We are a young ocean-data company, and three research groups are waiting for their first boats. We need an autonomous sailing drone that works alone on open water and can dive out of the way of weather and shipping.

1. Twenty boats a year. The first go to users this season, and we expect to change the outside shape after their reports.
2. Build cost: aim for 80,000 euros a boat.
3. Payload of 23 kg, itself waterproof. It bolts to M6 threads on a 100 mm grid and takes 24 V, 1 A and CAN.
4. No more than 150 kg on the launching davit with that payload aboard, so 127 kg without it.
5. Packed for the road with its sail stowed: at most 4.6 m long and 1.0 m wide. At a slipway it must float in 0.5 m of water.
6. Speed up to 5 knots, with steering that bears full helm at that speed.
7. A gust of 20 m/s square on the sail must break nothing, and the drives must still be able to move the sail.
8. Dive to 10 m and travel there under its own power. If the power fails, it must come up by itself.
9. Months at sea in the trade winds without shore charging, and 36 hours with no energy coming in.
10. Constant salt water. Electronics sealed to IP68. Battery and electronics must come out on the quay with hand tools.
11. The maker is a marine equipment workshop that does machining, welding, sheet metal, plastics, woodwork and painting. It has suppliers for castings, forgings, mouldings, extrusions, printed parts, rubber and circuit boards. It has no laminating room and may not melt lead.

The designer's answer:

**What the brief asks of the boat**

Speed sets the length. A hull with a 3.9 m waterline makes about 1.25 × √3.9 = 2.5 m/s, or 4.8 knots, before its own wave holds it back. I take 4,140 mm overall, which also leaves room on the road.

The hardest load is the gust. I take it as 390 N at mid-span of a 1.74 m² sail, which is a drag coefficient of 0.9. The dive asks for 1 bar from outside, and for a boat that can become as heavy as the water it displaces.

**A hull that floods**

A hull that stays dry at 10 m would have to bear 100 kPa. I estimate that 2.5 mm formed skin with hoops at most 125 mm apart between the bulkheads buckles at 13 kPa. A dry hull would also need about 280 kg of water ballast, since its 420 litres displace 430 kg and the boat weighs 148 kg.

So a pump floods the hull for the dive, and a two-way valve keeps it within 0.05 bar of the sea. Four closed tanks, foam and the pieces themselves then displace 176 kg. The boat is neutral on 176 − 148 = 28 kg of water, pumped into bladders in the tanks.

The air round each bladder is charged ashore to 0.7 bar. With 7 of its 16 litres taken up it stands at 1.7 × 16/9 = 3.0 bar absolute, against 2.0 in the sea at 10 m. The dump valves open when they lose current, so the air pushes the water out without power. The HDPE tanks are 4.5 mm thick and see 0.25 MPa × 88/4.5 = 4.9 MPa at the pumps' bypass pressure.

**A sail that lies down in the deck**

A soft sail needs sheets and furling gear that nobody is there to clear. A fixed wing stands 2.7 m high on the road and drags under water. I choose a rigid wing that folds 88 degrees aft into a trough. Its fold axis is 2,770 mm from the stern, so the lowered wing and its wind sensor end within about 5 mm of the stern.

The trough is 160 mm wide and the wing lies in it on edge. Main element and flap in line would reach 569 mm behind the mast, which is through the bottom of the boat. The flap therefore folds alongside the main element: with the hinge pins 64 mm apart the pair takes 36 + 64 + 21 = 121 mm. It fits the trough with the wing trimmed 8 degrees, which brings the pair to the middle. The controller trims the wing and folds the flap first, and only then lowers them: with the flap still out, it would strike the trough's floor at 40 degrees. Two equal gears and a 64 mm link turn the flap twice as far as the link.

**Holding the wing in the gust**

- **Mast:** aluminium tube, 50 × 2 mm. Above its foot plug it carries 390 N × 1.123 m = 438 N m over 3,480 mm³, or 126 MPa, against a yield of about 240.
- **Fold:** the gust asks 390 N × 1.355 m = 528 N m. The 32/16 ram pulls 603 mm² × 9 MPa = 5.4 kN on an arm of 118 mm, which is 640 N m upright. The arm falls to 88 mm when the wing is down, where the wind no longer has a hold.
- **Trim:** I estimate 82 N m. The motor gives 14 N m × 28 × 0.22 = 86 N m through a worm. A spur drive would lose less, but would need a brake. The worm's lead angle of 5.1 degrees locks the wing. A tolerance ring slips at 120 N m when a wave strikes.
- **Flap:** I estimate 59 N m, and 73 on the way to stow. The servo is rated at 60 and peaks at 90.

**A keel that swings up**

A fixed keel fails the slipway. The 900 mm aluminium fin swings 90 degrees aft, and a tie bar keeps the bulb level. Plumb, the fin reaches 14 mm lower than at the 10 degrees of rake in the model, so a boat that stands on its bulb must be lifted before the keel swings. The bulb is two sand castings in iron. Lead would be smaller, but the maker may not melt it. Lifting about 36 kg at 0.9 m and the fin takes roughly 335 N m, and the ram is rated at 470. One bought hydraulic pack works both rams, which costs less than two sealed electric drives of this torque.

**Steering and thrust**

Full helm at 5 knots puts 160 N on a rudder. The 316 stock steps down to 14 mm at the blade: 160 N × 145 mm / 269 mm³ = 86 MPa, against 310. With the force 36 mm behind the stock the servo needs 5.8 N m of its 15. The bought thruster gives 60 N at 9 A, so a full battery drives it for about four and a half hours.

**Shells that can change after the first boats**

Cost and early changes decide the skin. Injection tools don't pay at twenty boats. Welded aluminium would need every panel shaped in two directions. Shells, strips and wing skins are vacuum-formed ASA on simple moulds. Walls, bulkheads, hoops and half of the ribs are laser-cut ASA, bonded to them. Bow and stern caps are printed in PA12 and screwed on, so the ends can change without a tool. Cradle, fin and keel case are machined aluminium, and shafts and pins are turned in 316. The price of this choice is mass.

**Energy**

Without the payload the boat draws 1.15 A at 25.9 V, or 715 Wh a day. A wind generator would stand in the way of the folding wing. Two 90 W solar laminates lie on the side decks instead: 180 W × 5.5 h × 0.76 = 752 Wh on a trade-wind day. The 0.76 for shade, salt and charger is my estimate. The charger's 4 A pass only 104 W of the 180 × 0.76 = 137 W in full sun, so it and its charge line must first grow to 6 A. The battery holds 46 Ah, and 46/1.15 = 40 hours.

**Cables across two moving joints**

The wing's cables cross the fold inside the port trunnion. The one that goes on to the flap crosses the trim inside the hollow spindle, and unplugs at the encoder. The electronics housing has all its sockets on one cap. Plugs outside the housings are subsea types.

**Building and opening it**

Cradle and keel are built on the bench and bolted between two cheek plates with their rams. Walls, floor and bottom strips follow, then the two housings, the foredeck hatch and the wing. Tanks, the side foam and hoops go in from the sides before the side shells are bonded on. Rudders, caps and bulb come last.

On the quay, with the wing up, 18 screws free a side hatch. It comes into the trough with its housing, is unplugged there and lifts out. Only oil holds the wing up over those hands, so it needs a lock, set from the deck before anyone reaches in. A sleeve on the fold ram's bare rod would have only 3 mm under the stop collar. A loose 15 mm pin of cold-drawn 316 could go through the sling holes of both cheeks and an ear on the starboard cradle plate, 87 mm from the fold axis. A gust's 690 N m would put 690 / 0.087 = 7.9 kN on it and bend it to at most 91 N m / 331 mm³ = 275 MPa, against 310. The ear and its way past the other pieces must still be worked out.

**Check against the brief**

1. Twenty a year, early changes: the processes suit both. First boats this season: not shown; the mould makers must give their lead times before the order.
2. 80,000 euros: not costed; a priced parts list must come before release. Formed sheet, printed caps and one shared hydraulic pack serve it.
3. Payload: met. Ten M6 nuts on a 100 mm grid; 230 N on four M5 screws is 58 N each, or 2.9 MPa on the 4 mm ASA wall, against about 40. The socket gives 24 V behind a 1.5 A fuse, and CAN.
4. Mass: missed. The boat weighs 148 kg, and 171 kg with payload. Laminated skins and a carbon mast would win back only part of the 21 kg. That overloads the davit: every part of the boat must help to lose all 21 before the davit lifts a loaded one, which until then needs the slipway. Cradle and keel case weigh only about 10 kg by my estimate. Foam must come out too, because a boat of 127 kg needs up to 176 − 127 = 49 kg of water to dive, and its four bladders hold 32 litres.
5. Size: met. 4.15 m long; 0.76 m wide with rudders straight and under 0.9 m with them hard over. With the keel up nothing hangs more than 0.41 m below the hull's widest line, which floats above the water.
6. 5 knots: not shown. The hull's own wave holds it back from 4.8, so the sail's drive and the drag at 5 must be worked out; if the drive falls short, the waterline must grow to (2.57/1.25)² = 4.23 m. Full helm: met for stock and servo; the printed blade and trunk and the wall behind them are to be tested.
7. Gust: met for the mast, which sees 165 MPa against 240 even at 510 N. Missed for the drives: with a flat plate's drag coefficient of 1.2 the gust is 510 N and asks 690 N m of the fold, against 640. Setting the relief valve to 110 bar for the pull alone gives 603 mm² × 11 MPa × 0.118 m = 783 N m. The ram bears 120 bar, and its pins already carry more in the push: 804 mm² × 9 MPa = 7.2 kN, against 6.6. The push, on the full bore, stays at 90 bar: against a shut holding valve that already makes 90 × 804/603 = 120 bar on the rod side. The skins, and the plastic walls that carry the cradle, are to be tested. Trim and flap have only 5 and 2 per cent in hand at 390 N; on the way to stow the flap needs more than its servo's rating and draws on the peak. At 510 N they ask 107 and 77 N m, and the flap 95 on the way to stow, so both need stronger motors, longer but no thicker: the wing skin leaves the flap's servo less than 1 mm. The worm gear, its slip ring, the flap's gears and the cables must be worked out again with them. A locked wing then also heels the boat with more than 750 N m, against an estimated 240 of righting at 30 degrees. It will be knocked down until the wing is eased. Whether it rights itself with water in the wing must be worked out, and the keel changed if it doesn't.
8. Dive and return without power: to be tested. The housings are rated for 2 bar against 1.
9. 36 hours: missed with the payload at its full 1 A, when a full battery lasts 46/2.15 = 21 hours. With the payload off a new one lasts 40, and one that has lost a tenth of its capacity only 36, when it must be replaced. Months at sea: missed with the payload always on, and to be tested with it off. The surplus is then 5 per cent with the larger charger, and the worst heading may use it up. Always on, the payload needs a second battery and 2.15 × 25.9 × 24 / (5.5 × 0.76) = 320 W of cells, and the decks are full. Would an hour of payload a day do for the buyer? At 1 A × 25.9 V it takes 26 of the 752 − 715 = 37 Wh to spare, so that hour must be tested too.
10. Salt water and IP68: to be tested. Battery and electronics out on the quay: met with hand tools, but not safe until the wing has its lock. The tanks sit behind bonded shells, so changing one means cutting a seam.
11. Shop: met on laminating and lead. The maker has nothing to laminate and no lead to melt. Not shown for the side shells: they are 3.68 m long, and the maker or its moulder must confirm a forming bed of that size.

**Too heavy for the davit, too weak for the gust**

The lighter boat with less foam, the wing's lock, the fold's higher pressure, the stronger drives for trim and flap, the larger charger, and the second battery with its cells are not in the model that follows yet. The wing's lock, the mass, the sail drives, the priced parts list and the buyer's answer on the payload's hours hold up its release.

design.py (build123d, millimetres) builds the pieces and their assembly, and ends with product, the parts list, where each made piece names the folder of its shop programs. Its other words: bodies: what moves as one, the first standing still; joins: how the copies of a body hold; joints: a tree, each at 0 in the pose drawn; stops: copies that meet at the end of a range; loops: pins that close a linkage; couples: gears, screws, belts and cables; order: each copy with the way it comes from, and how far; show: about six seconds of the product at work; planet: wheels on a carrier; yearly: how many are made in a year; spec: the ratings, loads, sizes and flows of such a product; drives: what moves each axis; tools: tool points with their payload; balances: it walks, flies, swims or balances; harnesses: wires and cables with their ends, holds and runs, cut to length. Part 1 of 6:

FILE: design.py
"""Sailing and diving drone: a hull that is its own ballast tank, with a folding two-element wing, a swing keel, twin rudders and a thruster."""
import math
from functools import cache

from build123d import *


# ---- Hull. x runs forward from the stern, y to port, z up from the widest line.
LENGTH = 4140
HULL_ROWS = [  # x, half beam, depth, height
    (0, 20, 4, 4), (30, 118, 27, 28), (100, 186, 52, 54), (200, 228, 74, 77), (500, 276, 106, 116),
    (1200, 324, 146, 166), (2100, 338, 168, 188), (2800, 318, 170, 182), (3400, 264, 140, 146),
    (3880, 182, 81, 82), (4040, 120, 46, 46), (4110, 68, 23, 23), (LENGTH, 12, 4, 4)]
FULLNESS = 2.4
SHELL = 2.5
BOND = 0.2  # glue line
STERN_JOINT, BOW_JOINT = 200, 3880
TROUGH, TROUGH_END = 80, 2870  # half width; forward end
WALL = 4
WALL_OUT = TROUGH + WALL
SEAM = TROUGH + WALL / 2  # the side shells meet the centre strips on the walls' edges
ANGLE_LAP, ANGLE_LEG, ANGLE_WALL = 20, 10, 1.5  # bonding angles lap each watertight seam, on the skin and on the wall
NOTCH, NOTCH_FLOOR = 70, -25  # the trough in the stern cap
LIP, LIP_THICK, CAP_END, SILL, SILL_THICK = 26, 6, 4, 42, 10  # the end frames, which are the caps' spigots
CAP_WALL = SHELL - BOND
STERN_NEST = 49  # the stern cap lies slanted in the printer
FLOOR, FLOOR_AFT, FLOOR_SLOPE, FLOOR_LENGTH = 3, -36, 2, 2384
FLOOR_TABS, TAB = (140, 900, 1650, 2200), 60
# The hull is closed from the stern bulkheads to the bow frame. Steering bay, trough, keel well and caps are open to the sea.
STEERING_BAY, KEEL_WELL, WELL_TOP = 508, (2578, 3305), 125
FLOOR_DRAIN, FLOOD_HOLES, BOW_DRAIN = 250, (470, 3000, 3200), 3915
SERVO_WAY, COAX_WAY, GROMMET_D, LIMBER_NOTCH = (112, 82), (96, 94), 12, (26, 13)
DRAIN_PLUG, DECK_PLATE, DECK_PLATE_X = (2520, -32), 110, 700  # the plate lies in the floor over the thruster's screws and plug
BULKHEAD = 4
BULKHEADS = (560, 1480, 2620, 3540)
AMIDSHIPS = (BULKHEADS[1] + BULKHEADS[2]) / 2
# Frames stiffen the shells. 125 mm apart at most, they let the skin bear 17 kPa from outside (13 as formed), with 14 MPa in themselves.
HOOPS, HOOP, HOOP_THICK = (*range(675, 1366, 115), *range(1585, 2531, 105), 2745, 2860, 2975, 3090, 3200, 3310, 3420), 20, 3
VENT = (1764, 148, 90, 28)  # x, z, length, height
VENT_DEEP, VENT_BOSS, VENT_VALVE_Y, PRINT_WALL = 42, 10, 28, 3  # each vent opens into a closed box
BAY_VENT, HAND_HOLE, HAND_SCREWS = (490, 98), (347, 22, 90, 88), (30, 52.5)  # to the steering bay; x, z, length, height
WALL_STRAP, SEAM_STRAP, STRAP_THICK = (780, 50), (BULKHEADS[1], 12), 1.5  # x, width; the narrow one covers the aft bulkhead's tab
CABLE_HOOD = (2590, 2792, 34, 42)  # it shuts the port trunnion's bore off from the hull: aft end, forward end, height, depth
LIMBERS = (360, 760, 1380, 1950, 2540, 3340, 3700)
WALL_WINDOWS = ((3375, 0, 80, 76), (3478, 32, 96, 124), (3710, 0, 200, 48))  # x, z, length, height
BILGE_WINDOWS = ((660, 120), (830, 70), (985, 100), (1190, 170), (1530, 70), (1735, 100), (1870, 100), (2060, 150), (2230, 130))  # they lighten the walls: x, length
BILGE_WINDOW, BILGE_WINDOW_DROP = 30, 27  # height; its middle under the floor
EYES, EYE_Y, EYE = (264, 1415), 114, (32, 27, 24, 15, 6)  # width, height, leg under the deck, bend radius, rod
KNEE, KNEE_PAD, KNEE_CROWN, KNEE_SLOPE = (64, 44, 56), 10, 0.6, 7  # under each eye: length, width, height; the deck's fall in degrees
KNEE_UNDER = SHELL + BOND + KNEE_PAD
SIDE_HATCH = (2020, 25, 640, 174)  # x, z, length and height of the opening; it leaves 125 mm ahead of the sockets for plugs and bends
HATCH_PITCH, HATCH_ROW = 92, 8  # screws along each long side
HATCH_LAP, GASKET = 18, 3
INSERT_D, INSERT_HOLE, INSERT_FLANGE, INSERT_NOSE = 6, 5.6, 3, 2  # set from behind the wall; their noses let the sponge be squeezed by a third
HATCH_IN = TROUGH - INSERT_NOSE - WALL
BACKING = 7  # pads under whip, post and thruster
RAIL, RAIL_DEPTH = 15, 15  # under the foredeck hatch
DECK_INSERT, DECK_INSERT_THREAD, DECK_INSERT_SUNK = 11, 8.5, 0.5  # length, depth of the thread, under the rail's top
RAIL_SCREWS = (2900, 3030, 3160, *range(3290, 3851, 80))
DECK_SEAL, DECK_SEAL_WIDE, DECK_GAP, BOW_LAND = 5, 12, 3.7, 18  # sponge tape, squeezed by a quarter
BEAM_X = KEEL_WELL[1] - (BULKHEAD + RAIL) / 2
TIE_MOUNT, TIE_MOUNT_HIGH, CROSS_TIES = 20, 6, 2142

# ---- Deck gear
WHIP, WHIP_BASE, WHIP_CONE, WHIP_NECK, WHIP_BORE, WHIP_LENGTH = (3355, 45), 180, 36, 60, 12, 1470
WHIP_THREAD, WHIP_PITCH, WHIP_SOCKET, WHIP_STUD = 25.4, 1.814, 22, 26  # marine antenna mount, 1 inch, 14 threads an inch
POST_X, POST_D, POST_WALL, POST_TOP = 3770, 35, 2, 252
POST_SCREWS, POST_FLANGE = 30, 12  # radius; thickness
DISC_D, DISC, CAGE, CAGE_R, TOP_DISC_D, TOP_DISC = 180, 8, 148, 70, 190, 14
HEAD_D, HEAD_HIGH, HEAD_SCREWS = 90, 120, 34
BEACON, BEACON_SUNK, BEACON_SCREWS = 32, 8, 34  # it looks at the sky through the top disc
SNORKEL_Y, SNORKEL_BORE, DUCT_Z = -72, 12, -3  # a duct under the lower disc leads its air into the post
SPRAY_DRAIN, SPRAY_STUD = (0, -36, -18), 8  # the fitting beside the post lets spray out of the duct
DECK_GASKET, BEDDED, HEAD_GASKET, HEAD_BEDDED = 4, 3.1, 2, 1.6  # rubber under each deck fitting and under the sensor head, free and squeezed
DISC_HUB, POST_STOP = 26, 10  # under the lower disc: the hub, and the end of the post in it
SWITCH_X, SWITCH_HIGH, SWITCH_STUD, BOW_RAIL_X = 3480, 24, 19, 3846
BOW_RAIL = (110, 32, 22, 15, 6)  # width, height, leg under the deck, bend radius, rod
NOTCH_VENTS, NOTCH_PLATE = ((88, 10), (118, 14), (148, 18), (172, 36)), (52, 188, 1.5)  # aft end, forward end, thickness
PUCK, PUCK_D, PUCK_SEAT, PUCK_STUD = (150, 125), 76, 76, 22

# ---- Solar supply. A laminate covers each side deck; its cells lie under a white film, so the deck stays white
SOLAR_ENDS, SOLAR_IN, SOLAR_REACH, SOLAR_THICK = (320, 3820), 92, 0.92, 0.8  # the outer edge follows the sheer, at this part of the half beam
SOLAR_NOTCH = (68, 42, 12)  # round the lifting eye: length, depth, corner radius
SOLAR_STUD, SOLAR_STUD_LONG = (2268, 240), 18  # its socket reaches through the deck between two hoops, opposite the side hatch
CHARGER, CHARGER_SIZE, CHARGER_SCREWS = (2394, 90), (56, 120, 22), ((0, -45), (0, 45))  # on the starboard wall, just ahead of the hatch
CHARGER_SOCKETS = {"port solar": -36, "starboard solar": 0, "charger": 36}  # two inputs and the output, over its middle
SOLAR_TIE = CROSS_TIES + 16  # the port laminate's cable crosses under the floor, ahead of the battery cable

# ---- Centre frame and fold, inside the cradle
MAST_X, FOLD_Z, FOLD_RANGE = 2770, 130, 88
CHEEK, CHEEK_AFT, CHEEK_FORE = 6, 2585, 3268
CHEEK_IN = TROUGH - CHEEK
CHEEK_SCREWS = ((2602, 157), (2602, 30), (2602, -90), (2700, 157), (2840, 150), (2750, -75), (2885, -75), (3235, 110), (3245, -55), (3060, -132))
CHEEK_WINDOWS = ((3034, -41, 252, 150), (2744, 20, 238, 130), (3070, 86, 200, 60), (2675, -88, 100, 44), (2817, -88, 90, 44), (2902, 80, 40, 50), (3238, 68, 32, 40))
TRUNNION_D, TRUNNION_BORE, TRUNNION_FLANGE, TRUNNION_SCREWS = 25, 18, 56, 21
CRADLE_IN, CRADLE_PLATE = 57, 15
SLING_HOLE, LUG = (2828, 195), 6.5  # rams and power pack are screwed on from inside the well, through lugs so thick
BLOCK_HALF, BLOCK, UPPER_BLOCK, LOWER_BLOCK = 36, 30, 90, -80  # heights of the blocks' middles over the fold axis
BLOCK_SCREWS, BEARER, BEARER_SCREWS = 24, 12, (32, 84)
CRANK, FOLD_CRANK_ANGLE, RAM_PIN = 150, 38, 16
CRANK_SPIGOT, CRANK_SINK_D, CRANK_SINK, CRANK_THREAD, ANCHOR_DOWEL = 14, 22, 8.5, (8, 16), 6  # spigots and dowels take the rams' forces off the screws
CABLE_BAR, CABLE_BAR_SECTION = (-48, -17), (20, 12)
FOLD_ANCHOR, KEEL_ANCHOR, ANCHOR_D, ANCHOR_BORE, FOLD_RAM_Y = (3234, 10), (3195, -100), 25, 15, -36
# To take a ram out, the open sleeves are prised off its bar. The unscrewed flanges then slide 6 mm inboard, which draws their dowels, and all lifts out together.
SLEEVE_MOUTH, SLEEVE_GRIP, ANCHOR_SHORT = 21, 0.1, 0.7  # the sleeves spring onto the bar, whose ends stay so far off the cheeks
RAM_CLOSED, RAM_STROKE, RAM_BARREL, RAM_EYE, RAM_FORK, FORK_DEPTH = 345, 220, 285, 24, 40, 51
RAM_PORTS = (36, 12, 30)  # over the axis, pitch, from the eye
PACK, PACK_SIZE = (3070, 92), (240, 84, 80)
PACK_SCREWS, PACK_LEAD = ((-130, -20), (-130, 20), (130, -20), (130, 20)), (-50, -6)
PACK_PORTS = {"fold": [(26, z) for z in (66, 54, 42)], "keel": [(-22, z) for z in (44, 32, 20)]}

# ---- Trim drive
TRIM = -4
SPINDLE_D, SPINDLE_BORE, SPINDLE_FOOT, SPINDLE_SEAT, SPINDLE_FLANGE, SPINDLE_PLUG = 40, 32, -110, 107, 3.5, 120
PLUG_D, PLUG_BORE, PLUG_BORE_DEEP = 42, 36, 80
# The mast touches no steel: a liner is bonded into it, its four screws sit in insulating bushes, and it drains down the spindle.
LINER_FLANGE, MAST_SCREWS, SCREW_BUSH = 1.5, (45, 135, 225, 315), (8, 3.5, 12, 1)  # the bush's diameter and length, and its flange's
WORM_MODULE, WHEEL_TEETH, WORM_PITCH_D, WORM_Z, WORM_LENGTH = 2.5, 28, 28, 53, 34
WORM_Y = (WORM_MODULE * WHEEL_TEETH + WORM_PITCH_D) / 2
WORM_LEAD = math.pi * WORM_MODULE
LEAD_ANGLE = math.degrees(math.atan(WORM_MODULE / WORM_PITCH_D))
WORM_PIN, WORM_TURNS = -31, 3
WORM_ROOM = ((2 * BLOCK_HALF + 16, 32, 5), (46, 32, 9.5))  # in the port plate: length, height, depth
WHEEL_FACE, WHEEL_HUB, HUB_D, BACKLASH, CLUTCH_D = 20, 12, 54, 0.2, 42
# The throated wheel wraps the worm and bears along lines: 410 MPa in the gust, 200 at an everyday 20 N m. The worm is hard chromed, and both carry waterproof grease.
WHEEL_D, THROAT_R, ROOT_R = 78, WORM_PITCH_D / 2 - WORM_MODULE, WORM_PITCH_D / 2 + 1.25 * WORM_MODULE
COLLAR, COLLARS = 10, (-102.3, 25.7, 68.3)  # the stop collar takes the mast's lift, two more keep the wheel in line
TRIM_RANGE, STOP_Y, STOP_R = 90, 38, 42  # the stop collar's sector meets a screw head under the lower block
RING_D, RING, READER_Y, READER_SCREWS = 64, 10, 46, 13
SERVO_D, SERVO_LENGTH, TRIM_MOTOR_LENGTH, SERVO_SCREWS, SHAFT_D, SHAFT = 44, 90, 150, 12, 12, 25
SERVO_SHAFT_D, SERVO_HEX, MOTOR_SINK = 12, 10, 3

# ---- Wing. Heights are from its foot.
WING_FOOT, SPAN = 270, 2430
FLAP = 18
MAIN_FOIL = (395, ((14, 42), (70, 20), (170, 5), (500, 0)))  # chord; radius and end slope of each arc up to the crest
FLAP_FOIL = (320, ((6, 40), (45, 17), (140, 4.5), (560, 0)))
MAIN_NOSE, FLAP_NOSE = 150, 22  # ahead of the mast, and of the flap's pin
SKIN, SKIN_BOND, RIB = 1.4, 0.18, 6
MAST_D, MAST_WALL = 50, 2
SPAR_D, SPAR_WALL, SPAR_X = 25, 1, -70
STATIONS, WINDOW = (0, 2005), 110
WINDOW_FRONTS, FLAP_WINDOW = (-48, -169), -38
PATCH_FRONT = -70  # a patch doubles each skin ahead of the upper hinge
MAIN_RIBS, FLAP_RIBS = (720, 1040, 1360, 1680), (590, 1060, 1530, SPAN - RIB)
NOSE_STRIP, NOSE_LAP = 1, 14  # it laps both skins inside the leading edge: thickness, reach along the chord
HINGE_X, HINGE_PIN, HINGE_BORE, SET_COLLAR = -207, 8, 8.05, 8
COVER_RIB, COVER_WIDE, COVER_LAP, COVER_GAP = 400, 66, 2, 0.5  # in the port skin, over the flap servo
NOSE_VENT, TAIL_VENT, MAST_VENT = (136, 0, 10), (-244, 0, 5), 45  # they let the air out of the stowed wing
GEAR_MODULE, GEAR_TEETH, GEAR_FACE, GEAR_HUB, GEAR_DOWEL, DOWEL_D = 2, 32, 12, 34, 12, 5
LINK_LENGTH = GEAR_MODULE * GEAR_TEETH
FOOT_GEAR_FACE = 15
LINK_Z, LINK = 75, 18
HORN, HORN_ANGLE, CRANK_THICK, ROD = 30, -128, 10, 3
FLAP_SERVO_X, MAST_CABLE_HOLE = -85, 385
FLAP_SERVO_D, FLAP_SERVO_LENGTH, FLAP_SERVO_SCREWS, FLAP_SHAFT_D, FLAP_HEX = 54, 150, 14, 17, 14
FLAP_ROD_THICK, FLAP_CRANK, FLAP_ROD_PIN = 5, 12, 8  # one rod pushes while the other pulls, so that the hinge pin isn't bent
FLAP_SHAFT = WINDOW + 2 * RIB - LINK_Z - LINK - FLAP_ROD_THICK - 1
VENT_CAP_X, MAST_PLUG, WIND_SENSOR = 95, 40, 165
MAST_PLUG_BORE = (38, 24)  # its spigot is hollow: diameter, depth

# ---- Keel
KEEL, RAKE, KEEL_RANGE = (2740, -220), 10, 90
FIN, FIN_LENGTH, FIN_TAIL, FIN_BOSS, FIN_TIP = 20, 900, -45, 45, 30
FIN_FOIL = (130, ((3, 40), (20, 17), (60, 4.5), (260, 0)))
FIN_BLADE, FIN_TAPER, FIN_RAMP = (-120, -810), 0.65, 50
LEVER_ANGLE = 45
KEEL_PIN, KEEL_BUSH, THRUST = 30, 34, 2  # fin and hanger block are faced to thickness, and both pivots have 0.4 mm of side play
CASE_HALF, CASE_GAP, CASE_STUB, CASE_FLANGE, CASE_PAD, CASE_RODS, CASE_SCREWS = 145, 12.2, 14, (68, 88), 23, 134, 45
TIE, TIE_BAR, TIE_SPIGOT = (-75, 28), 10, 12
BULB_R, BULB_NOSE, BULB_MIDDLE, BULB_TAIL, BULB_END, BULB_DROP = 69, 170, 70, 255, 12, 115
HANGER_HIGH = 2 * BULB_R - 8
HANGER, HANGER_WIDE, HANGER_GAP, BULB_BOLTS, BULB_SEAT, BULB_PIN = 4, 90, 11.2, 24, 46, 12
ANODE, BULB_ANODE, CRADLE_ANODE = (36, 10), (22, -26), (0, 51)  # keel case, cradle and bulb each have their own; the screws in the thin hangers are tightened to 6 N m only
DRAFT = -KEEL[1] + FIN_LENGTH * math.cos(math.radians(RAKE)) + BULB_DROP + BULB_R  # from the widest line down

# ---- Rudders and thruster
RUDDER_ROOT, CANT, RUDDER_RANGE = (450, 155, -89), 42, 40
RUDDER_FOIL, RUDDER_NOSE, RUDDER_SPAN = (150, ((3.5, 40), (21, 17), (62, 4.5), (250, 0))), 24, 325
STOCK_D, STOCK_TANG, STOCK_SHOULDER, STOCK_END, STOCK_PINS = 16, 14, -18, -113, (-45, -90)
TRUNK_PLATES, TRUNK_PLATE, TRUNK_WIDE, RUDDER_SERVO = (16, 47), 12, 46, 82
TRUNK_RIB = 4  # a rib along each edge of the servo's shelf takes the rod's push
TRUNK_SCREWS = ((-33, -75), (-33, -33), (33, -75), (33, -33))
DOUBLER, DOUBLER_AFT, DOUBLER_TOP, TRUNK_PAD = 4, 404, 85, 8  # a plate spreads the rudder's moment over the wall's height
RUDDER_TIP = 20
RUDDER_CORES, RUDDER_CORE, RUDDER_WALL = (-41, -70), 26, 3  # two cores are open at the root and drain at the tip
TILLER_Z, TILLER, TILLER_SHANK = 34, 11.8, 5  # the screw's plain shank reaches into the stock
TILLER_HUB_R, TILLER_END_R = 15, 7
RUDDER_STOP = 44  # the tiller meets the trunk's neck one way and its lug the other, so the sea cannot throw the linkage over centre
HELM_LUG_NOSE, HELM_LUG_BACK, HELM_LUG_HIGH = 16, 46, 12
THRUSTER_X, THRUSTER_DROP, DUCT_D, THRUSTER_SCREWS = 900, 85, 104, 28

# ---- Ballast, housings and payload
# With its cables the boat weighs 148 kg. It sails on its closed hull of 420 l, pumped dry; float valves in the vents and the snorkel pass air and keep the sea out.
# To dive, the hull pump floods it, and it lies awash on tanks (73 l), foam (22 l), housings and the pieces themselves: 172 l, or 176 kg of sea water.
# The hull valve holds the flooded hull within 0.05 bar of the sea. The depth sensor has a hose of its own to the trough; the diving depth is 10 m.
# The ballast pumps draw from the trough into a bladder in each tank: 28 kg make the boat neutral, or 18 with a payload of 23 kg that fills 13 l.
# The 16 l of air round each bladder are charged ashore to 0.7 bar; with that payload to 1.5 forward. Neutral is then at about 2 bar, which the gauges read,
# and 5 kg are in hand up to the pumps' bypass at 2.5 bar. The tanks' hoop stress is 3.9 MPa in a dive, 4.9 at the bypass.
# At 10 m the air is 1 bar over the sea: when the dump valves lose their current it squeezes the bladders out into the trough, at any pitch.
# The bladders hold the water at the tanks' large ends. It upsets by 3 kg m/rad, and the boat rights by 30, or by 19 with the payload.
# The keel's swing trims the dive: 45 degrees with no payload, 70 with 23 kg.
# On blown tanks snorkel and beacon stand 250 mm over the sea, 175 with the payload, and the hull pump can draw air in.
TANK_BIG, TANK_SMALL, TANK_WALL, TANK_GAP, TANK_NEST, TANK_PORT, TANK_SPOUT, TANK_HOLE = 90, 68, 4.5, 12, 0.6, 40, 16, 12
TANK_PLAY, TANK_PAD = 3, 15  # sponge rings bed both ends, and take up 1 per cent of the moulding's length
TANK_SEAT, TANK_KEY = math.sqrt(1 - TANK_NEST ** 2), 24
PUMPS, PUMP_Z, PUMP_SCREWS, PUMP_BARBS = (1640, 2460), 40, ((-26, -40), (26, -40), (-26, 50), (26, 50)), (16, -85, 48)
GAUGE_PORT, SUCTION_PORT, DUMP_PORT = (30, -45, 34), (0, -32), (0, -60)  # suction and dump pass through the wall, into the trough and so to the sea
NECK_THREAD, NECK_HOLE, NECK_HIGH = 32, 38, 10  # the bladder goes in furled, through a boss in the tank's large end
BLADDER, BLADDER_PLUG, BLADDER_SPOUT = (29, 420), (10, 7), (32, 16)  # furled diameter and length; thread and head; the barb's tip, down and out
AIR_VALVES, AIR_VALVE_Z, SKIN_STUD, SKIN_BARB = (1550, 2550), -20, 11, 12
DEPTH_PORT, HULL_VALVE, HULL_VALVE_THREAD = (2385, 62), (1535, 120), 32
FLOAT_IN, FLOAT_END, FLOAT_HIGH = 230, 270, 60
FLOOR_FLOAT, FLOOR_FLOATS, TRAY_FLOAT = (240, 148, 48), (1660, 1960), 3460
BOW_FLOAT, NOSE_FLOAT = (3575, 3850, 80), (BOW_JOINT + CAP_END, 4055, 70)  # aft end, forward end, height
HULL_PUMP = (2398, -80)
TUBE_D, TUBE_WALL, TUBE, HOUSING_X, SADDLE_GAP = 138, 2, 460, 1725, 3.5  # the tubes would buckle at 7 bar
WAIST_D, WAIST_LAND, WAIST_RAMP = 137, 30, 2  # between the seals the tubes are turned down, to save weight
TUBE_BORE = TUBE_D - 2 * TUBE_WALL
SEAL_BORE, SEAL_LEAD = TUBE_BORE + 1, (2.5, 15)  # both ends are bored true; length and angle of the lead-in
STRAP = (16, 2)  # two straps tie the caps of each housing together
BLANK_PORTS = {"relief": (0, 28), "anode": (0, -28)}
HOUSING_Y = HATCH_IN + WALL + SADDLE_GAP + TUBE_D / 2
BLANK_FLOOR, BATTERY_FLOOR = 6, 8
CAP_RIM, CAP_SPIGOT, CAP_RECESS, CORD, GROOVES = 14, 22, 124, 3, (7, 15)
GROOVE_D = SEAL_BORE - 5  # the O-rings are squeezed by a sixth
# Sockets of one kind have the same pins, and no plug fits another kind.
POWER_SOCKETS, BATTERY_SOCKET = {"thruster": (-47, -14), "pack": (-23.5, -14)}, (0, -14)
PUMP_SOCKETS = {"fore pump": (23.5, -14), "aft pump": (47, -14), "trim": (-12, 12)}
SIGNAL_SOCKETS, BOW_SOCKET, CHARGE_SOCKET = {"wing": (12, 12), "rudders": (36, 12)}, (-36, 12), (0, -32)
COAX_SOCKETS, DEPTH_SENSOR = {"vhf": (-24, 38), "gnss": (24, 38)}, (0, 38)
SOCKET_HIGH, SOCKET_THREAD = 16, 14
SHEET, BEND_R = 2, 2
TRAY, TRAY_LOW, TRAY_SCREWS = (430, 80, 20), -44, (12, 13)
BOARD, STANDOFF, BOARD_WIDE, BOARD_HOLES = 1.6, 8, 100, 33
DRIVE_BOARD, NAV_BOARD = (70, 170, (30, 100, 165)), (255, 70, (5, 65))  # from the socket cap, length, places of the screws
PLUG_PEGS = {"battery": (8.6, 0), "thruster": (8.6, 38), "pack": (8.6, 19), "wing": (4.7, -22), "rudders": (4.7, -42)}
BATTERY_WELL, BATTERY_PAD, BATTERY_GAP = 50, 6, 4
RADIO_AT, RADIO, RADIO_SCREWS = 398, (44, 70, 24), 25
PAYLOAD_TRAY, PAYLOAD_AT, PAYLOAD_SCREWS = (2 * TROUGH, 460, 32), (3580, -66), (190, 21)
PAYLOAD_GRID = [(x, y) for x in (-50, 50) for y in range(-200, 201, 100)]
CLINCH_HOLE, CLINCH_D, CLINCH_HIGH = 8.75, 11, 4.1  # self-clinching nuts M6

# ---- Fasteners: head diameter and height, nut across flats and height, pitch
CAP_HEADS = {3: (5.5, 3), 4: (7, 4), 5: (8.5, 5), 6: (10, 6), 8: (13, 8), 10: (16, 10), 12: (18, 12)}
BUTTON_HEADS = {3: (5.7, 1.65), 4: (7.6, 2.2), 4.2: (8, 3.4), 5: (9.5, 2.75), 6: (10.5, 3.3), 8: (14, 4.4)}
NUTS = {3: (5.5, 2.4), 4: (7, 5), 5: (8, 6.2), 6: (10, 7), 8: (13, 9.2), 10: (16, 11.8), 12: (18, 14.4), 16: (24, 8), 20: (30, 10), 32: (41, 7)}
SLEEVE_PLAY = 0.2
BUSH_PLAY = 0.1  # once pressed in; the bushes take up under 0.1 per cent of water, which costs 0.01 mm of it at most
WASHER, BONDED_SEAL = (18, 1.6, 0, 6.4), (14, 1, 0, 8.7)
PLAIN_WASHERS = {5: (15, 1.2, 0, 5.3), 8: (21, 4, 0, 8.4), 10: (25, 4, 0, 10.5), 12: (30, 6, 0, 13), 20: (37, 3, 0, 21)}
PITCH = {3: 0.5, 4: 0.7, 5: 0.8, 6: 1, 8: 1.25, 10: 1.5, 12: 1.75, 16: 1.5, 20: 1.5, 32: 1.5}

X, Y, Z = Vector(1, 0, 0), Vector(0, 1, 0), Vector(0, 0, 1)
UP = (Align.CENTER, Align.CENTER, Align.MIN)
SIDES = (1, -1)  # port, starboard


# ======================================================== Common features
def frame(at, z=Z, x=None):
    return Location(Plane(Vector(at), x_dir=x, z_dir=z))


def polar(radius, angle):
    return radius * math.cos(math.radians(angle)), radius * math.sin(math.radians(angle))


def square(half):
    return [(a * half, b * half) for a in SIDES for b in SIDES]


def boss(at, way, d, length, mode=Mode.ADD):
    with Locations(frame(at, way)):
        Cylinder(d / 2, length, align=UP, mode=mode)


def hole(at, way, d, depth):
    boss(at, way, d, depth, Mode.SUBTRACT)


def blind(at, way, d, depth):
    hole(at, way, d, depth)
    with Locations(frame(Vector(at) + way * depth, way)):
        Cone(d / 2, 0, 0.3 * d, align=UP, mode=Mode.SUBTRACT)


def tapped(at, way, d, depth):
    """A blind thread, drilled three pitches deeper."""
    hole(at, way, d, depth)
    hole(at, way, d - PITCH[d], depth + 3 * PITCH[d])


def lead_in(at, way, d, size=0.5):
    with Locations(frame(at, way)):
        Cone(d / 2 + size, d / 2, size, align=UP, mode=Mode.SUBTRACT)


def pierce(places, d, reach=12):
    """Holes square to a curved skin."""
    with Locations(*places):
        Cylinder(d / 2, 2 * reach, mode=Mode.SUBTRACT)


def circles(points, d):
    with Locations(*points):
        Circle(d / 2, mode=Mode.SUBTRACT)


def windows(rows):
    for x, y, length, high in rows:
        with Locations((x, y)):
            RectangleRounded(length, high, high / 4, mode=Mode.SUBTRACT)


def arm(a, ra, b, rb):
    """Two eyes joined by their tangents."""
    a, b = Vector(a), Vector(b)
    way, spread = math.degrees(math.atan2((b - a).Y, (b - a).X)), math.degrees(math.acos((ra - rb) / (b - a).length))
    rim = lambda c, r, angle: c + Vector(polar(r, way + angle))
    add(Face(Wire([Edge.make_three_point_arc(rim(a, ra, spread), rim(a, ra, 180), rim(a, ra, -spread)), Edge.make_line(rim(a, ra, -spread), rim(b, rb, -spread)),
                   Edge.make_three_point_arc(rim(b, rb, -spread), rim(b, rb, 0), rim(b, rb, spread)), Edge.make_line(rim(b, rb, spread), rim(a, ra, spread))])))


def turned(steps, bore=0, start=0, edge=0.5):
    """A body about z from (diameter, length) steps, with a chamfer on every outer corner and at both mouths."""
    points, z = [], start
    for k, (d, length) in enumerate(steps):
        before, after, r = steps[k - 1][0] if k else 0, steps[k + 1][0] if k + 1 < len(steps) else 0, d / 2
        points += [(r - edge, z), (r, z + edge)] if edge and d - before > 3 * edge else [(r, z)]
        z += length
        points += [(r, z - edge), (r - edge, z)] if edge and d - after > 3 * edge else [(r, z)]
    r = bore / 2
    points += [(r + edge, z), (r, z - edge), (r, start + edge), (r + edge, start)] if bore and edge else [(r, z), (r, start)]
    with BuildSketch(Plane.XZ) as profile:
        Polygon(*points, align=None)
    revolve(profile.sketch, Axis.Z)


def hexagon(flats, height, start=0):
    with BuildSketch(Plane.XY.offset(start)) as section:
        RegularPolygon(flats / 2, 6, major_radius=False)
    extrude(section.sketch, height)


def gear_outline(module, teeth, phase):
    """Involute teeth, 20 degrees; the first stands at the angle phase."""
    pitch = module * teeth / 2
    base, root, tip = pitch * math.cos(math.radians(20)), pitch - 1.25 * module, pitch + module
    involute = lambda r: math.tan(a := math.acos(min(base / r, 1))) - a
    half = lambda r: math.degrees((math.pi * module / 2 - BACKLASH) / (2 * pitch) + involute(pitch) - involute(r))
    low, edges = max(base, root + 0.2 * module), []
    for k in range(teeth):
        at = lambda r, side, n=0: polar(r, phase + 360 * (k + n) / teeth + side * half(r))
        edges += [Edge.make_line(at(root, -1), at(low, -1)), Edge.make_three_point_arc(at(low, -1), at(pitch, -1), at(tip, -1)),
                  Edge.make_line(at(tip, -1), at(tip, 1)), Edge.make_three_point_arc(at(tip, 1), at(pitch, 1), at(low, 1)),
                  Edge.make_line(at(low, 1), at(root, 1)), Edge.make_line(at(root, 1), at(root, -1, 1))]
    return Wire(edges)


# ======================================================== Hull lines
def run(x):
    """Stations crowd towards the round ends."""
    return math.acos(1 - 2 * min(max(x, 0), LENGTH) / LENGTH)


def stations(x0, x1, count):
    return [LENGTH / 2 * (1 - math.cos(run(x0) + (run(x1) - run(x0)) * k / count)) for k in range(count + 1)]


@cache
def batten(column):
    """The slopes of a batten that is sprung through one column of the rows."""
    steps = [run(b[0]) - run(a[0]) for a, b in zip(HULL_ROWS, HULL_ROWS[1:])]
    rates = [(b[column] - a[column]) / h for a, b, h in zip(HULL_ROWS, HULL_ROWS[1:], steps)]
    slopes = rates[:1] + rates
    for _ in range(30):
        for k in range(1, len(steps)):
            before, after = steps[k - 1:k + 1]
            slopes[k] = (after * (3 * rates[k - 1] - slopes[k - 1]) + before * (3 * rates[k] - slopes[k + 1])) / (2 * (before + after))
    return slopes


@cache
def lines(x):
    """Half beam, depth and height at x."""
    k = max(sum(row[0] < x for row in HULL_ROWS[:-1]) - 1, 0)
    a, b = HULL_ROWS[k:k + 2]
    h = run(b[0]) - run(a[0])
    t = (run(x) - run(a[0])) / h
    return [(1 - t) ** 2 * ((1 + 2 * t) * a[c] + t * h * batten(c)[k]) + t * t * ((3 - 2 * t) * b[c] + (t - 1) * h * batten(c)[k + 1]) for c in (1, 2, 3)]


def outside(x, angle):
    half, low, high = lines(x)
    c, s = polar(1, angle)
    r = (abs(c) ** FULLNESS + abs(s) ** FULLNESS) ** (-1 / FULLNESS)
    return Vector(x, half * r * c, ((high + low) + (high - low) * r * s) / 2 * r * s)


def normal(x, angle):
    return (outside(x, angle + 0.1) - outside(x, angle - 0.1)).cross(outside(x + 1, angle) - outside(x - 1, angle)).normalized()


def skin(x, angle, inset=0):
    """A point of the section at x, inset under the outer face; angle 0 is to port, 90 on top."""
    if not inset:
        return outside(x, angle)
    n = normal(x, angle)
    return outside(x, angle) - Vector(0, n.Y, n.Z) * (inset / (n.Y ** 2 + n.Z ** 2))


@cache
def angle_at(x, y, up, inset=0):
    """Where the deck (up = 1) or the bottom (up = -1) crosses y."""
    angle = up * math.degrees(math.acos(y / lines(x)[0]))
    for _ in range(6):
        angle -= (skin(x, angle, inset).Y - y) * 0.2 / (outside(x, angle + 0.1).Y - outside(x, angle - 0.1).Y)
    return angle


def height_at(x, y, up, inset=0):
    return skin(x, angle_at(x, y, up, inset), inset).Z


def on_skin(x, y, up=1):
    """A place on the outer face, z pointing out and x forward."""
    angle = angle_at(x, y, up)
    n = normal(x, angle)
    return frame(outside(x, angle), n, X - n * n.X)


def girth(x, start, end, inset, count):
    a, b = angle_at(x, *start, inset), angle_at(x, *end, inset)
    return Edge.make_spline([skin(x, a + (b - a) * k / count, inset) for k in range(count + 1)], parameters=list(range(count + 1)))


def panel(x0, x1, start, end, count, outer=0, inner=SHELL, rows=32):
    """A stretch of the skin between two lengthwise edges, each given as (y, up)."""
    sections = []
    for x in stations(x0, x1, rows):
        a, b = girth(x, start, end, outer, count), girth(x, start, end, inner, count)
        sections.append(Wire([a, Edge.make_line(a @ 1, b @ 1), b, Edge.make_line(b @ 0, a @ 0)]))
    return Solid.make_loft(sections)


def hull_body(x0, x1, inset=0):
    ring = lambda x: Edge.make_spline([skin(x, a, inset) for a in range(-90, 270, 10)], periodic=True, parameters=list(range(37)))
    return Solid.make_loft([Wire([ring(x)]) for x in stations(x0, x1, 16)])


def arcs_through(points):
    return [Edge.make_three_point_arc(*points[k:k + 3]) for k in range(0, len(points) - 2, 2)]


def band(upper, lower):
    """The face between two fair curves."""
    return Face(Wire([*arcs_through(lower), Edge.make_line(lower[-1], upper[-1]), *arcs_through(upper[::-1]), Edge.make_line(upper[0], lower[0])]))


# ======================================================== Foil sections
def foil_arcs(foil, size=1):
    """Centre, radius and the two slopes of each arc of a half section; the nose is at the origin, the tail towards -x."""
    (chord, nose), x, y, slope, arcs = foil, 0, 0, 90, []
    for radius, end in nose:
        centre = (x - polar(radius, 90 - slope)[0], y - polar(radius, 90 - slope)[1])
        arcs.append((centre, radius, slope, end))
        x, y, slope = centre[0] + polar(radius, 90 - end)[0], centre[1] + polar(radius, 90 - end)[1], end
    fall = y - 0.75
    radius = ((chord + x) ** 2 + fall ** 2) / (2 * fall)
    arcs.append(((x, y - radius), radius, 0, -math.degrees(math.asin((chord + x) / radius))))
    return [(Vector(c) * size, r * size, a, b) for c, r, a, b in arcs]


def foil_side(foil, nose, inset=0, side=1, size=1):
    """One side of a section, inset under the outer face, up to where it meets the other."""
    edges = []
    for centre, radius, a, b in foil_arcs(foil, size):
        if b < 0:
            b = max(b, -math.degrees(math.acos(-centre.Y / (radius - inset))))
        spots = [centre + Vector(polar(radius - inset, 90 - slope)) for slope in (a, (a + b) / 2, b)]
        edges.append(Edge.make_three_point_arc(*[(nose + p.X, side * p.Y) for p in spots]))
    return edges


def foil_face(foil, nose, inset=0):
    a, b = (foil_side(foil, nose, inset, side) for side in SIDES)
    tail = [] if inset else [Edge.make_line(a[-1] @ 1, b[-1] @ 1)]
    return Face(Wire(a + tail + b[::-1]))


def skin_face(foil, nose):
    a, b = foil_side(foil, nose), foil_side(foil, nose, SKIN)
    tail = Wire.make_polygon([a[-1] @ 1, (nose - foil[0], 0), b[-1] @ 1], close=False)
    return Face(Wire([*a, *tail.edges(), *b[::-1], Edge.make_line(b[0] @ 0, a[0] @ 0)]))


def on_wing(x):
    """A place on the main element's port face, aft of the crest."""
    centre, radius, _, _ = foil_arcs(MAIN_FOIL)[-1]
    out = Vector(polar(1, math.degrees(math.acos((x - MAIN_NOSE - centre.X) / radius))))
    return frame(X * MAIN_NOSE + centre + out * radius + Z * RIB / 2, out)


# ======================================================== Places in the hull's frame
def beam(x, y, z, side):
    """A place whose z points to that side and whose y points up."""
    return frame((x, y, z), Y * side, X * -side)


def upright(y):
    """For flat pieces drawn in side view; they reach from y towards starboard."""
    return beam(0, y, 0, -1)


def beside(inner, thick, side):
    """The same, for a pair whose inner faces lie so far from the centre line."""
    return upright(inner + thick if side > 0 else -inner)


def ram_place(anchor, pin, y):
    way = Vector(pin[0] - anchor[0], 0, pin[1] - anchor[1])
    return frame((anchor[0], y, anchor[1]), way, Y.cross(way)), way.length


def tank_place(big, small, side):
    """The tank between two bulkheads; its round ends nest in their holes."""
    way = 1 if small > big else -1
    a = Vector(big + way * (BULKHEAD / 2 + TANK_NEST * TANK_BIG), side * (WALL_OUT + TANK_GAP + TANK_BIG), 0)
    b = Vector(small - way * (BULKHEAD / 2 + TANK_NEST * TANK_SMALL), side * (WALL_OUT + TANK_GAP + TANK_SMALL), 0)
    return frame(a, b - a, -Z), (b - a).length


def eye_place(x, side):
    """On the deck, sloping with it fore and aft; y points outboard."""
    deck = on_skin(x, side * EYE_Y)
    up = Vector(deck.z_axis.direction.X, 0, deck.z_axis.direction.Z)
    return frame(deck.position, up, Y.cross(up) * side)


def board_holes(board):
    return [(x, side * BOARD_HOLES) for x in board[2] for side in SIDES]


FLOOR_AT = Pos(STERN_JOINT + 0.5, 0, FLOOR_AFT) * Rot(0, FLOOR_SLOPE, 0) * Pos(0, 0, -FLOOR)
STERN_SCREWS, BOW_SCREWS = ([on_skin(x, side * y, up) for side in SIDES for up in SIDES] for x, y in ((STERN_JOINT - LIP / 2, 175), (BOW_JOINT + LIP / 2, 125)))
FRAME_SCREWS = [on_skin(STERN_JOINT + LIP / 2, side * 155) for side in SIDES]
RAIL_HOLES = [on_skin(x, side * (TROUGH - RAIL / 2)) for side in SIDES for x in RAIL_SCREWS]
BEAM_HOLES, LAND_HOLES = ([on_skin(x, side * 28) for side in SIDES] for x in (BEAM_X, BOW_JOINT - BOW_LAND / 2))
HATCH_SCREWS = RAIL_HOLES + BEAM_HOLES + LAND_HOLES
BEAM_AT = frame((BEAM_X - RAIL / 2, 0, 0), X, Y)
HAND_HOLE_SCREWS = [(a * HAND_SCREWS[0], b * HAND_SCREWS[1]) for a, b in square(1)]
SIDE_HATCH_SCREWS = [((k - (HATCH_ROW - 1) / 2) * HATCH_PITCH, side * (SIDE_HATCH[3] + HATCH_LAP) / 2) for k in range(HATCH_ROW) for side in SIDES]
SIDE_HATCH_SCREWS += [(side * (SIDE_HATCH[2] + HATCH_LAP) / 2, 0) for side in SIDES]
EYE_AT = [eye_place(x, side) for side in SIDES for x in EYES]
EYE_TILT = Rot(-KNEE_SLOPE, 0, 0)
EYE_LEGS = [place * EYE_TILT * Pos(end * EYE[0] / 2, 0) for place in EYE_AT for end in SIDES]
DRAIN_AT = on_skin(*DRAIN_PLUG, -1)
SOLAR_AT = [on_skin(SOLAR_STUD[0], side * SOLAR_STUD[1]) for side in SIDES]
WHIP_AT, SWITCH_AT, POST_AT, BOW_RAIL_AT = on_skin(*WHIP), on_skin(SWITCH_X, 0), on_skin(POST_X, 0), on_skin(BOW_RAIL_X, 0)
POST_HOLES, HEAD_HOLES, BEACON_HOLES = [polar(POST_SCREWS, a) for a in (60, 180, 300)], *([(side * r, 0) for side in SIDES] for r in (HEAD_SCREWS, BEACON_SCREWS))
POST_FOOT_SCREWS = [POST_AT * Pos(*place) for place in POST_HOLES]
BOW_RAIL_LEGS = [BOW_RAIL_AT * Pos(0, side * BOW_RAIL[0] / 2) for side in SIDES]
WHIP_SEAT, SWITCH_SEAT = (place * Pos(0, 0, BEDDED) for place in (WHIP_AT, SWITCH_AT))
POST_SEAT = round(POST_AT.position.Z + BEDDED) + POST_FLANGE
POST_LENGTH = POST_TOP - POST_STOP - POST_SEAT
THRUSTER_AT = on_skin(THRUSTER_X, 0, -1)
THRUSTER_HOLES = [THRUSTER_AT * Pos(side * THRUSTER_SCREWS, 0) for side in SIDES]
STOCKS = [Pos(RUDDER_ROOT[0], side * RUDDER_ROOT[1], RUDDER_ROOT[2]) * Rot(side * CANT, 0, 0) for side in SIDES]
TRUNKS = [STOCKS[0], STOCKS[1] * Rot(0, 0, 180)]
TANKS = [tank_place(BULKHEADS[a], BULKHEADS[b], side)[0] for a, b in ((1, 0), (2, 3)) for side in SIDES]
TANK_LENGTH = tank_place(BULKHEADS[1], BULKHEADS[0], 1)[1]
TANK_BARB = Rot(0, 180 + TANK_PORT, 0) * Pos(0, 0, TANK_BIG)
TANK_NECK = Rot(180, 0, 0) * Pos(0, 0, math.sqrt(TANK_BIG ** 2 - (NECK_HOLE / 2) ** 2))
TANK_KEY_AT = Pos(-TANK_SEAT * TANK_SMALL, 0, TANK_LENGTH + TANK_NEST * TANK_SMALL + BULKHEAD / 2)
SADDLES = (HOUSING_X - CAP_RIM / 2, HOUSING_X + TUBE + CAP_RIM / 2)
FOLD_PIN, KEEL_LEVER = polar(CRANK, -90 - FOLD_CRANK_ANGLE), polar(CRANK, 90 + LEVER_ANGLE)
CASE_Z = sum(CASE_FLANGE) / 2
CASE_HOLES = [(KEEL[0] + side * x, KEEL[1] + CASE_Z) for x in (CASE_RODS, CASE_SCREWS) for side in SIDES]
PACK_HOLES = [(PACK[0] + x, PACK[1] + z) for x, z in PACK_SCREWS]
PACK_WAY = (PACK[0] + PACK_LEAD[0], PACK[1] + PACK_LEAD[1])
CRADLE_HOLES = [(side * BLOCK_SCREWS, z) for z in (UPPER_BLOCK, LOWER_BLOCK) for side in SIDES] + [CABLE_BAR]
TRUNNION_HOLES = [polar(TRUNNION_SCREWS, a) for a in (45, 135, 225, 315)]
ANCHOR_HOLES = [(x + a, z + b) for x, z in (FOLD_ANCHOR, KEEL_ANCHOR) for a, b in TRUNNION_HOLES]
FLANGE_DOWELS = [(0, side * TRUNNION_SCREWS) for side in SIDES]
ANCHOR_DOWELS = [(x + a, z + b) for x, z in (FOLD_ANCHOR, KEEL_ANCHOR) for a, b in FLANGE_DOWELS]
GEAR_DOWELS = [(side * GEAR_DOWEL, 0) for side in SIDES]
PAYLOAD_HOLES = [(PAYLOAD_AT[0] + side * PAYLOAD_SCREWS[0], PAYLOAD_AT[1] + PAYLOAD_SCREWS[1]) for side in SIDES]
MAST_FOOT = SPINDLE_SEAT + SPINDLE_FLANGE + LINER_FLANGE  # over the fold axis
MAST_SCREW_Z = MAST_FOOT + 14
MAST_SCREW_WAYS = [Vector(polar(1, a)) for a in MAST_SCREWS]
COVER_SCREWS = [on_wing(FLAP_SERVO_X + side * (COVER_WIDE / 2 - 7)) for side in SIDES]
SERVO_RIBS = (RIB + WINDOW, COVER_RIB)
COVER_AT, COVER_HIGH = (FLAP_SERVO_X, (sum(SERVO_RIBS) + RIB) / 2), COVER_RIB - WINDOW + 2 * COVER_LAP
MAST_LENGTH = WING_FOOT + SPAN - FOLD_Z - MAST_FOOT
CAGE_RODS = [polar(CAGE_R, a) for a in (45, 135, 225, 315)]
# Ways for cables and hoses
CROSS_WAYS = {"aft hose": (1656, -124, 24), "starboard": (2340, -132, 28), "fore hose": (2444, -140, 24)}
PORT_WAYS = {"sea": (*HULL_PUMP, 20.5), "thruster": (THRUSTER_X, -92, 26), "pack": (*PACK_WAY, 32), "whip": (WHIP[0] - 20, 96, 10.5),
             "head": (3690, 66, 16.5), "payload": (3400, 98, 16.5), "depth": (*DEPTH_PORT, 10.5)}
BULKHEAD_WAYS = ((82,), (106, -96), (94,), (76,))  # heights of the notches beside the wall


# ======================================================== Hull
def side_shell(side):
    with BuildPart() as shell:
        add(panel(STERN_JOINT, BOW_JOINT, (SEAM, -1), (SEAM, 1), 18))
        pierce(STOCKS[:1], STOCK_D + 2, 20)
        pierce(EYE_LEGS[:4], 6.6)
        pierce(FRAME_SCREWS[:1], 4.5)
        pierce(SOLAR_AT[:1], 16.5)
        if side < 0:
            mirror(about=Plane.XZ, mode=Mode.REPLACE)
    return shell.part


def make_port_shell():
    return side_shell(1)


def make_starboard_shell():
    return side_shell(-1)


def centre_strip(x0, x1, up):
    return panel(x0, x1, (SEAM - BOND, up), (BOND - SEAM, up), 6, rows=14)


def make_aft_strip():
    with BuildPart() as strip:
        add(centre_strip(STERN_JOINT, KEEL[0] - CASE_HALF, -1))
        pierce([on_skin(x, 0, -1) for x in FLOOD_HOLES if x < KEEL[0]], 25)
        pierce([THRUSTER_AT], 16.5)
        pierce([DRAIN_AT], 20.5)
        pierce(THRUSTER_HOLES, 6.6)
    return strip.part


def make_fore_strip():
    with BuildPart() as strip:
        add(centre_strip(KEEL[0] + CASE_HALF, BOW_JOINT, -1))
        pierce([on_skin(x, 0, -1) for x in FLOOD_HOLES if x > KEEL[0]], 25)
    return strip.part

def make_foredeck_hatch():
    with BuildPart() as hatch:
        add(centre_strip(TROUGH_END, BOW_JOINT, 1))
        pierce(HATCH_SCREWS + POST_FOOT_SCREWS, 4.5)
        pierce([WHIP_AT, SWITCH_AT, POST_AT], 20.5)
        pierce(BOW_RAIL_LEGS, 6.6)
    return hatch.part


def end_frame(joint, outward, screws):
    """Bonded into the shells by half of its lips; the cap slides over the other half."""
    lip = panel(joint - LIP, joint + LIP, (WALL_OUT + BOND, -1), (WALL_OUT + BOND, 1), 14, SHELL + BOND / 2, SHELL + LIP_THICK, 4)
    add(hull_body(*sorted((joint, joint + outward * CAP_END)), SHELL + 2))
    add([lip, lip.mirror(Plane.XZ)])
    with Locations(*[place * Pos(0, 0, -10) for place in screws]):
        Cylinder(6, 8)
    pierce(screws, 3.3, 15)


def notch(clear, radius):
    with BuildSketch(Plane.YZ.offset(-1)) as section:
        with Locations((0, NOTCH_FLOOR + 100)):
            RectangleRounded(2 * (NOTCH + clear), 2 * (100 + clear), radius)
    extrude(section.sketch, STERN_JOINT + 10, mode=Mode.SUBTRACT)


def make_bow_frame():
    with BuildPart() as ring:
        end_frame(BOW_JOINT, 1, BOW_SCREWS)
        add(panel(BOW_JOINT - LIP, BOW_JOINT + LIP, (TROUGH - BOND, -1), (BOND - TROUGH, -1), 6, SHELL + BOND / 2, SHELL + LIP_THICK, 4))
        add(panel(BOW_JOINT - BOW_LAND, BOW_JOINT + CAP_END / 2, (TROUGH - BOND, 1), (BOND - TROUGH, 1), 6, SHELL + DECK_GAP, SHELL + RAIL_DEPTH, 4))
        pierce(LAND_HOLES, INSERT_HOLE, RAIL_DEPTH + 8)
        for z in (NOSE_FLOAT[2] / 2 + 0.5, -NOSE_FLOAT[2] / 2 - 0.5 - SILL_THICK):  # two ribs, with the nose float between them
            with BuildSketch(Plane.XY.offset(z)):
                Polygon((BOW_JOINT, -144), (BOW_JOINT + SILL, -110), (BOW_JOINT + SILL, 110), (BOW_JOINT, 144), align=None)
            extrude(amount=SILL_THICK, dir=Z)
    return ring.part


def make_stern_frame():
    with BuildPart() as ring:
        end_frame(STERN_JOINT, -1, STERN_SCREWS + FRAME_SCREWS)
        add(panel(STERN_JOINT - SILL, STERN_JOINT - 1, (WALL_OUT + 24, -1), (-WALL_OUT - 24, -1), 6, SHELL + 1, SHELL + 1 + SILL_THICK, 4))
        with BuildSketch(Plane.YZ.offset(STERN_JOINT - 1)):  # a rib runs round the foot of the notch
            with Locations((0, NOTCH_FLOOR - SILL_THICK)):
                RectangleRounded(2 * (NOTCH + SILL_THICK), 56, 14, align=(Align.CENTER, Align.MIN))
        extrude(amount=-LIP)
        notch(SHELL + 0.5, 8)
        with BuildSketch(Plane.YZ.offset(STERN_JOINT)):  # hand holes, for the rudder servos
            with Locations(*[(side * 145, 0) for side in SIDES]):
                Ellipse(58, 46)
        extrude(amount=-CAP_END, mode=Mode.SUBTRACT)
    with BuildPart() as nested:
        add(ring.part, rotation=(STERN_NEST, 0, 0))
    return nested.part


def make_bow_cap():
    with BuildPart() as cap:
        add(hull_body(BOW_JOINT + BOND, LENGTH))
        add(hull_body(BOW_JOINT - 2, LENGTH - 25, CAP_WALL), mode=Mode.SUBTRACT)
        pierce(BOW_SCREWS, 4.5)
        pierce([on_skin(BOW_DRAIN, 0, -1)], 6)
    return cap.part


def make_stern_cap():
    with BuildPart() as room:
        add(hull_body(25, STERN_JOINT + 2, CAP_WALL))
        notch(SHELL, 8)
        Box(150, 2 * (NOTCH + SHELL + 1), 200, mode=Mode.SUBTRACT)
    with BuildPart() as cap:
        add(hull_body(0, STERN_JOINT - BOND))
        boss((*PUCK, 30), Z, PUCK_D + 6, PUCK_SEAT - 30)
        notch(0, 6)
        add(room.part, mode=Mode.SUBTRACT)
        pierce([beam(x, NOTCH, z, 1) for x, z in NOTCH_VENTS], 20, 6)
        hole((*PUCK, PUCK_SEAT), -Z, 20.5, 20)
        hole((*PUCK, PUCK_SEAT - 10), -Z, 42, 30)
        pierce(STERN_SCREWS, 4.5)
    with BuildPart() as nested:
        add(cap.part, rotation=(STERN_NEST, 0, 0))
    return nested.part


def make_vent_plate():
    aft, fore, thick = NOTCH_PLATE
    top = [(x, height_at(x, NOTCH, 1) - 2) for x in (aft, (aft + fore) / 2, fore)]
    with BuildPart() as plate:
        with BuildSketch():
            with BuildLine():
                ThreePointArc(*top)
                Polyline(top[0], (aft, NOTCH_FLOOR + 7), (fore, NOTCH_FLOOR + 7), top[2])
            make_face()
            circles(NOTCH_VENTS, 20)
        extrude(amount=thick, dir=Z)
    return plate.part


def trough_wall(side):
    xs = stations(STERN_JOINT, BOW_JOINT, 32)
    with BuildPart() as wall:
        with BuildSketch():
            add(band(*[[(x, height_at(x, WALL_OUT, up, SHELL)) for x in xs] for up in SIDES]))
            for x in (STEERING_BAY, *BULKHEADS):
                low, high = bulkhead_tab(x)
                with Locations((x, (low + high) / 2)):
                    Rectangle(BULKHEAD + BOND, high - low + BOND, mode=Mode.SUBTRACT)
            for x in FLOOR_TABS:
                middle = (FLOOR_AT * Pos(x, 0, FLOOR / 2)).position
                with Locations((middle.X, middle.Z)):
                    Rectangle(TAB + BOND, FLOOR + BOND, rotation=-FLOOR_SLOPE, mode=Mode.SUBTRACT)
            with Locations(VENT[:2]):
                RectangleRounded(*VENT[2:], 4, mode=Mode.SUBTRACT)
            with Locations(SIDE_HATCH[:2]):
                RectangleRounded(*SIDE_HATCH[2:], 12, mode=Mode.SUBTRACT)
                circles(SIDE_HATCH_SCREWS, INSERT_HOLE)
            with Locations(HAND_HOLE[:2]):
                RectangleRounded(*HAND_HOLE[2:], 8, mode=Mode.SUBTRACT)
                circles(HAND_HOLE_SCREWS, INSERT_HOLE)
            windows(WALL_WINDOWS)
            for x, length in BILGE_WINDOWS:
                middle = (FLOOR_AT * Pos(x - STERN_JOINT, 0, -BILGE_WINDOW_DROP)).position
                with Locations((middle.X, middle.Z)):
                    SlotOverall(length, BILGE_WINDOW, rotation=-FLOOR_SLOPE, mode=Mode.SUBTRACT)
            circles([BAY_VENT], 12)
            circles([(x, AIR_VALVE_Z) for x in AIR_VALVES], 10.5)
            circles([(x, round(height_at(x, WALL_OUT, -1)) + 22) for x in LIMBERS], 22)
            circles(CHEEK_SCREWS, 6.6)
            circles([(MAST_X, FOLD_Z)], TRUNNION_D + 4)
            circles(CASE_HOLES, 20)
            circles(PAYLOAD_HOLES + [(RUDDER_ROOT[0] + x, z) for x, z in TRUNK_SCREWS], 5.5)
            for x, z, d in [*CROSS_WAYS.values(), *(PORT_WAYS.values() if side > 0 else ())]:
                circles([(x, z)], d)
            if side < 0:
                circles([(x + a, PUMP_Z + b) for x in PUMPS for a, b in PUMP_SCREWS], 5.5)
                circles([(CHARGER[0] + a, CHARGER[1] + b) for a, b in CHARGER_SCREWS], 5.5)
                circles([(x + a, PUMP_Z + b) for x in PUMPS for a, b in (SUCTION_PORT, DUMP_PORT)], 16.5)
                circles([HULL_VALVE], HULL_VALVE_THREAD + 0.5)
        extrude(amount=WALL)
    return wall.part


def make_port_wall():
    return trough_wall(1)


def make_starboard_wall():
    return trough_wall(-1)


def make_trough_floor():
    with BuildPart() as floor:
        with BuildSketch():
            Rectangle(FLOOR_LENGTH, 2 * TROUGH, align=(Align.MIN, Align.CENTER))
            with Locations(*[(x, 0) for x in FLOOR_TABS]):
                Rectangle(TAB, 2 * WALL_OUT)
            circles([(FLOOR_DRAIN, 0)], 80)
            circles([(DECK_PLATE_X, 0)], DECK_PLATE + 2 * BOND)
        extrude(amount=FLOOR)
    return floor.part


def bulkhead_tab(x):
    return -15, round(0.42 * lines(x)[2])


def tank_seat(end):
    key = (TANKS[0] * TANK_KEY_AT).position
    with BuildSketch() as seat:
        with Locations(Pos(WALL_OUT + TANK_GAP + end, 0) * Rot(0, 0, 90)):
            Circle(end * TANK_SEAT + TANK_PLAY)
        if end == TANK_SMALL:
            with Locations(Pos(key.Y, key.Z) * Rot(0, 0, -90)):
                Circle(TANK_KEY / 2 + TANK_PLAY / 2)
            fillet(seat.vertices(), 6)
    return seat.sketch


def tank_pad(end):  # closed-cell EPDM sponge
    seat = tank_seat(end)
    with BuildPart() as pad:
        with BuildSketch():
            with Locations((WALL_OUT + TANK_GAP + end, 0)):
                Circle(end * TANK_SEAT + TANK_KEY)
            add(seat, mode=Mode.SUBTRACT)
        extrude(amount=TANK_PAD)
    return pad.part


def make_large_tank_pad():
    return tank_pad(TANK_BIG)


def make_small_tank_pad():
    return tank_pad(TANK_SMALL)


def half_section(x, thick, inset=SHELL + BOND / 2):
    """Points from the wall's foot round to its top, at the smaller face of a plate that stands across the hull."""
    face = x + math.copysign(thick / 2, x - LENGTH / 2)
    a, b = (angle_at(face, WALL_OUT, up, inset) for up in (-1, 1))
    return [(p.Y, p.Z) for p in (skin(face, a + (b - a) * k / 20, inset) for k in range(21))]


def limbers(rim):
    """Notches in the corners clear the bonding angles, and let the bilge water and the air through."""
    with Locations(rim[0], rim[-1]):
        RectangleRounded(2 * LIMBER_NOTCH[0], 2 * LIMBER_NOTCH[1], 10, mode=Mode.SUBTRACT)


def bulkhead(x, openings=(), ways=(), watertight=False):
    rim = half_section(x, BULKHEAD)
    low, high = bulkhead_tab(x)
    with BuildPart() as plate:
        with BuildSketch():
            add(Face(Wire([*arcs_through(rim), *Wire.make_polygon([rim[-1], (WALL_OUT, high), (TROUGH, high), (TROUGH, low), (WALL_OUT, low), rim[0]], close=False).edges()])))
            for opening in openings:
                add(opening, mode=Mode.SUBTRACT)
            if not watertight:
                limbers(rim)
            for z in ways:
                with Locations((WALL_OUT, z)):
                    SlotOverall(54, 20, mode=Mode.SUBTRACT)
        extrude(amount=BULKHEAD, dir=Z)
    return plate.part


def make_hoop(x):
    rim, inner = half_section(x, HOOP_THICK), half_section(x, HOOP_THICK, SHELL + HOOP)
    with BuildPart() as hoop:
        with BuildSketch():
            add(band(inner, rim))
            limbers(rim)
            if abs(x - VENT[0]) < VENT[2] / 2:  # this one ends on the vent box
                with Locations((WALL_OUT, VENT[1])):
                    RectangleRounded(2 * (VENT_DEEP + VENT_BOSS + 2), VENT[3] + 2 * PRINT_WALL + BOND, 2, mode=Mode.SUBTRACT)
                    Rectangle(LIMBER_NOTCH[0] + HOOP, 4 * VENT[3], mode=Mode.SUBTRACT)
        extrude(amount=HOOP_THICK, dir=Z)
    return hoop.part


def make_angle(x0, x1, side, up, out=1):
    """An extruded angle as it is sprung into a seam: out is 1 outboard of the wall, -1 inboard."""
    heel, sections = SEAM + out * (WALL + BOND) / 2, []
    corners = ((0, 0), (ANGLE_LAP, 0), (ANGLE_LAP, ANGLE_WALL), (ANGLE_WALL, ANGLE_WALL), (ANGLE_WALL, ANGLE_LEG), (0, ANGLE_LEG))
    for x in stations(x0 + BOND, x1 - BOND, 20):
        sections.append(Wire.make_polygon([(x, side * (heel + out * y), height_at(x, heel + out * y, up, SHELL + BOND / 2) - up * z) for y, z in corners]))
    with BuildPart() as angle:
        add(Solid.make_loft(sections))
    return angle.part
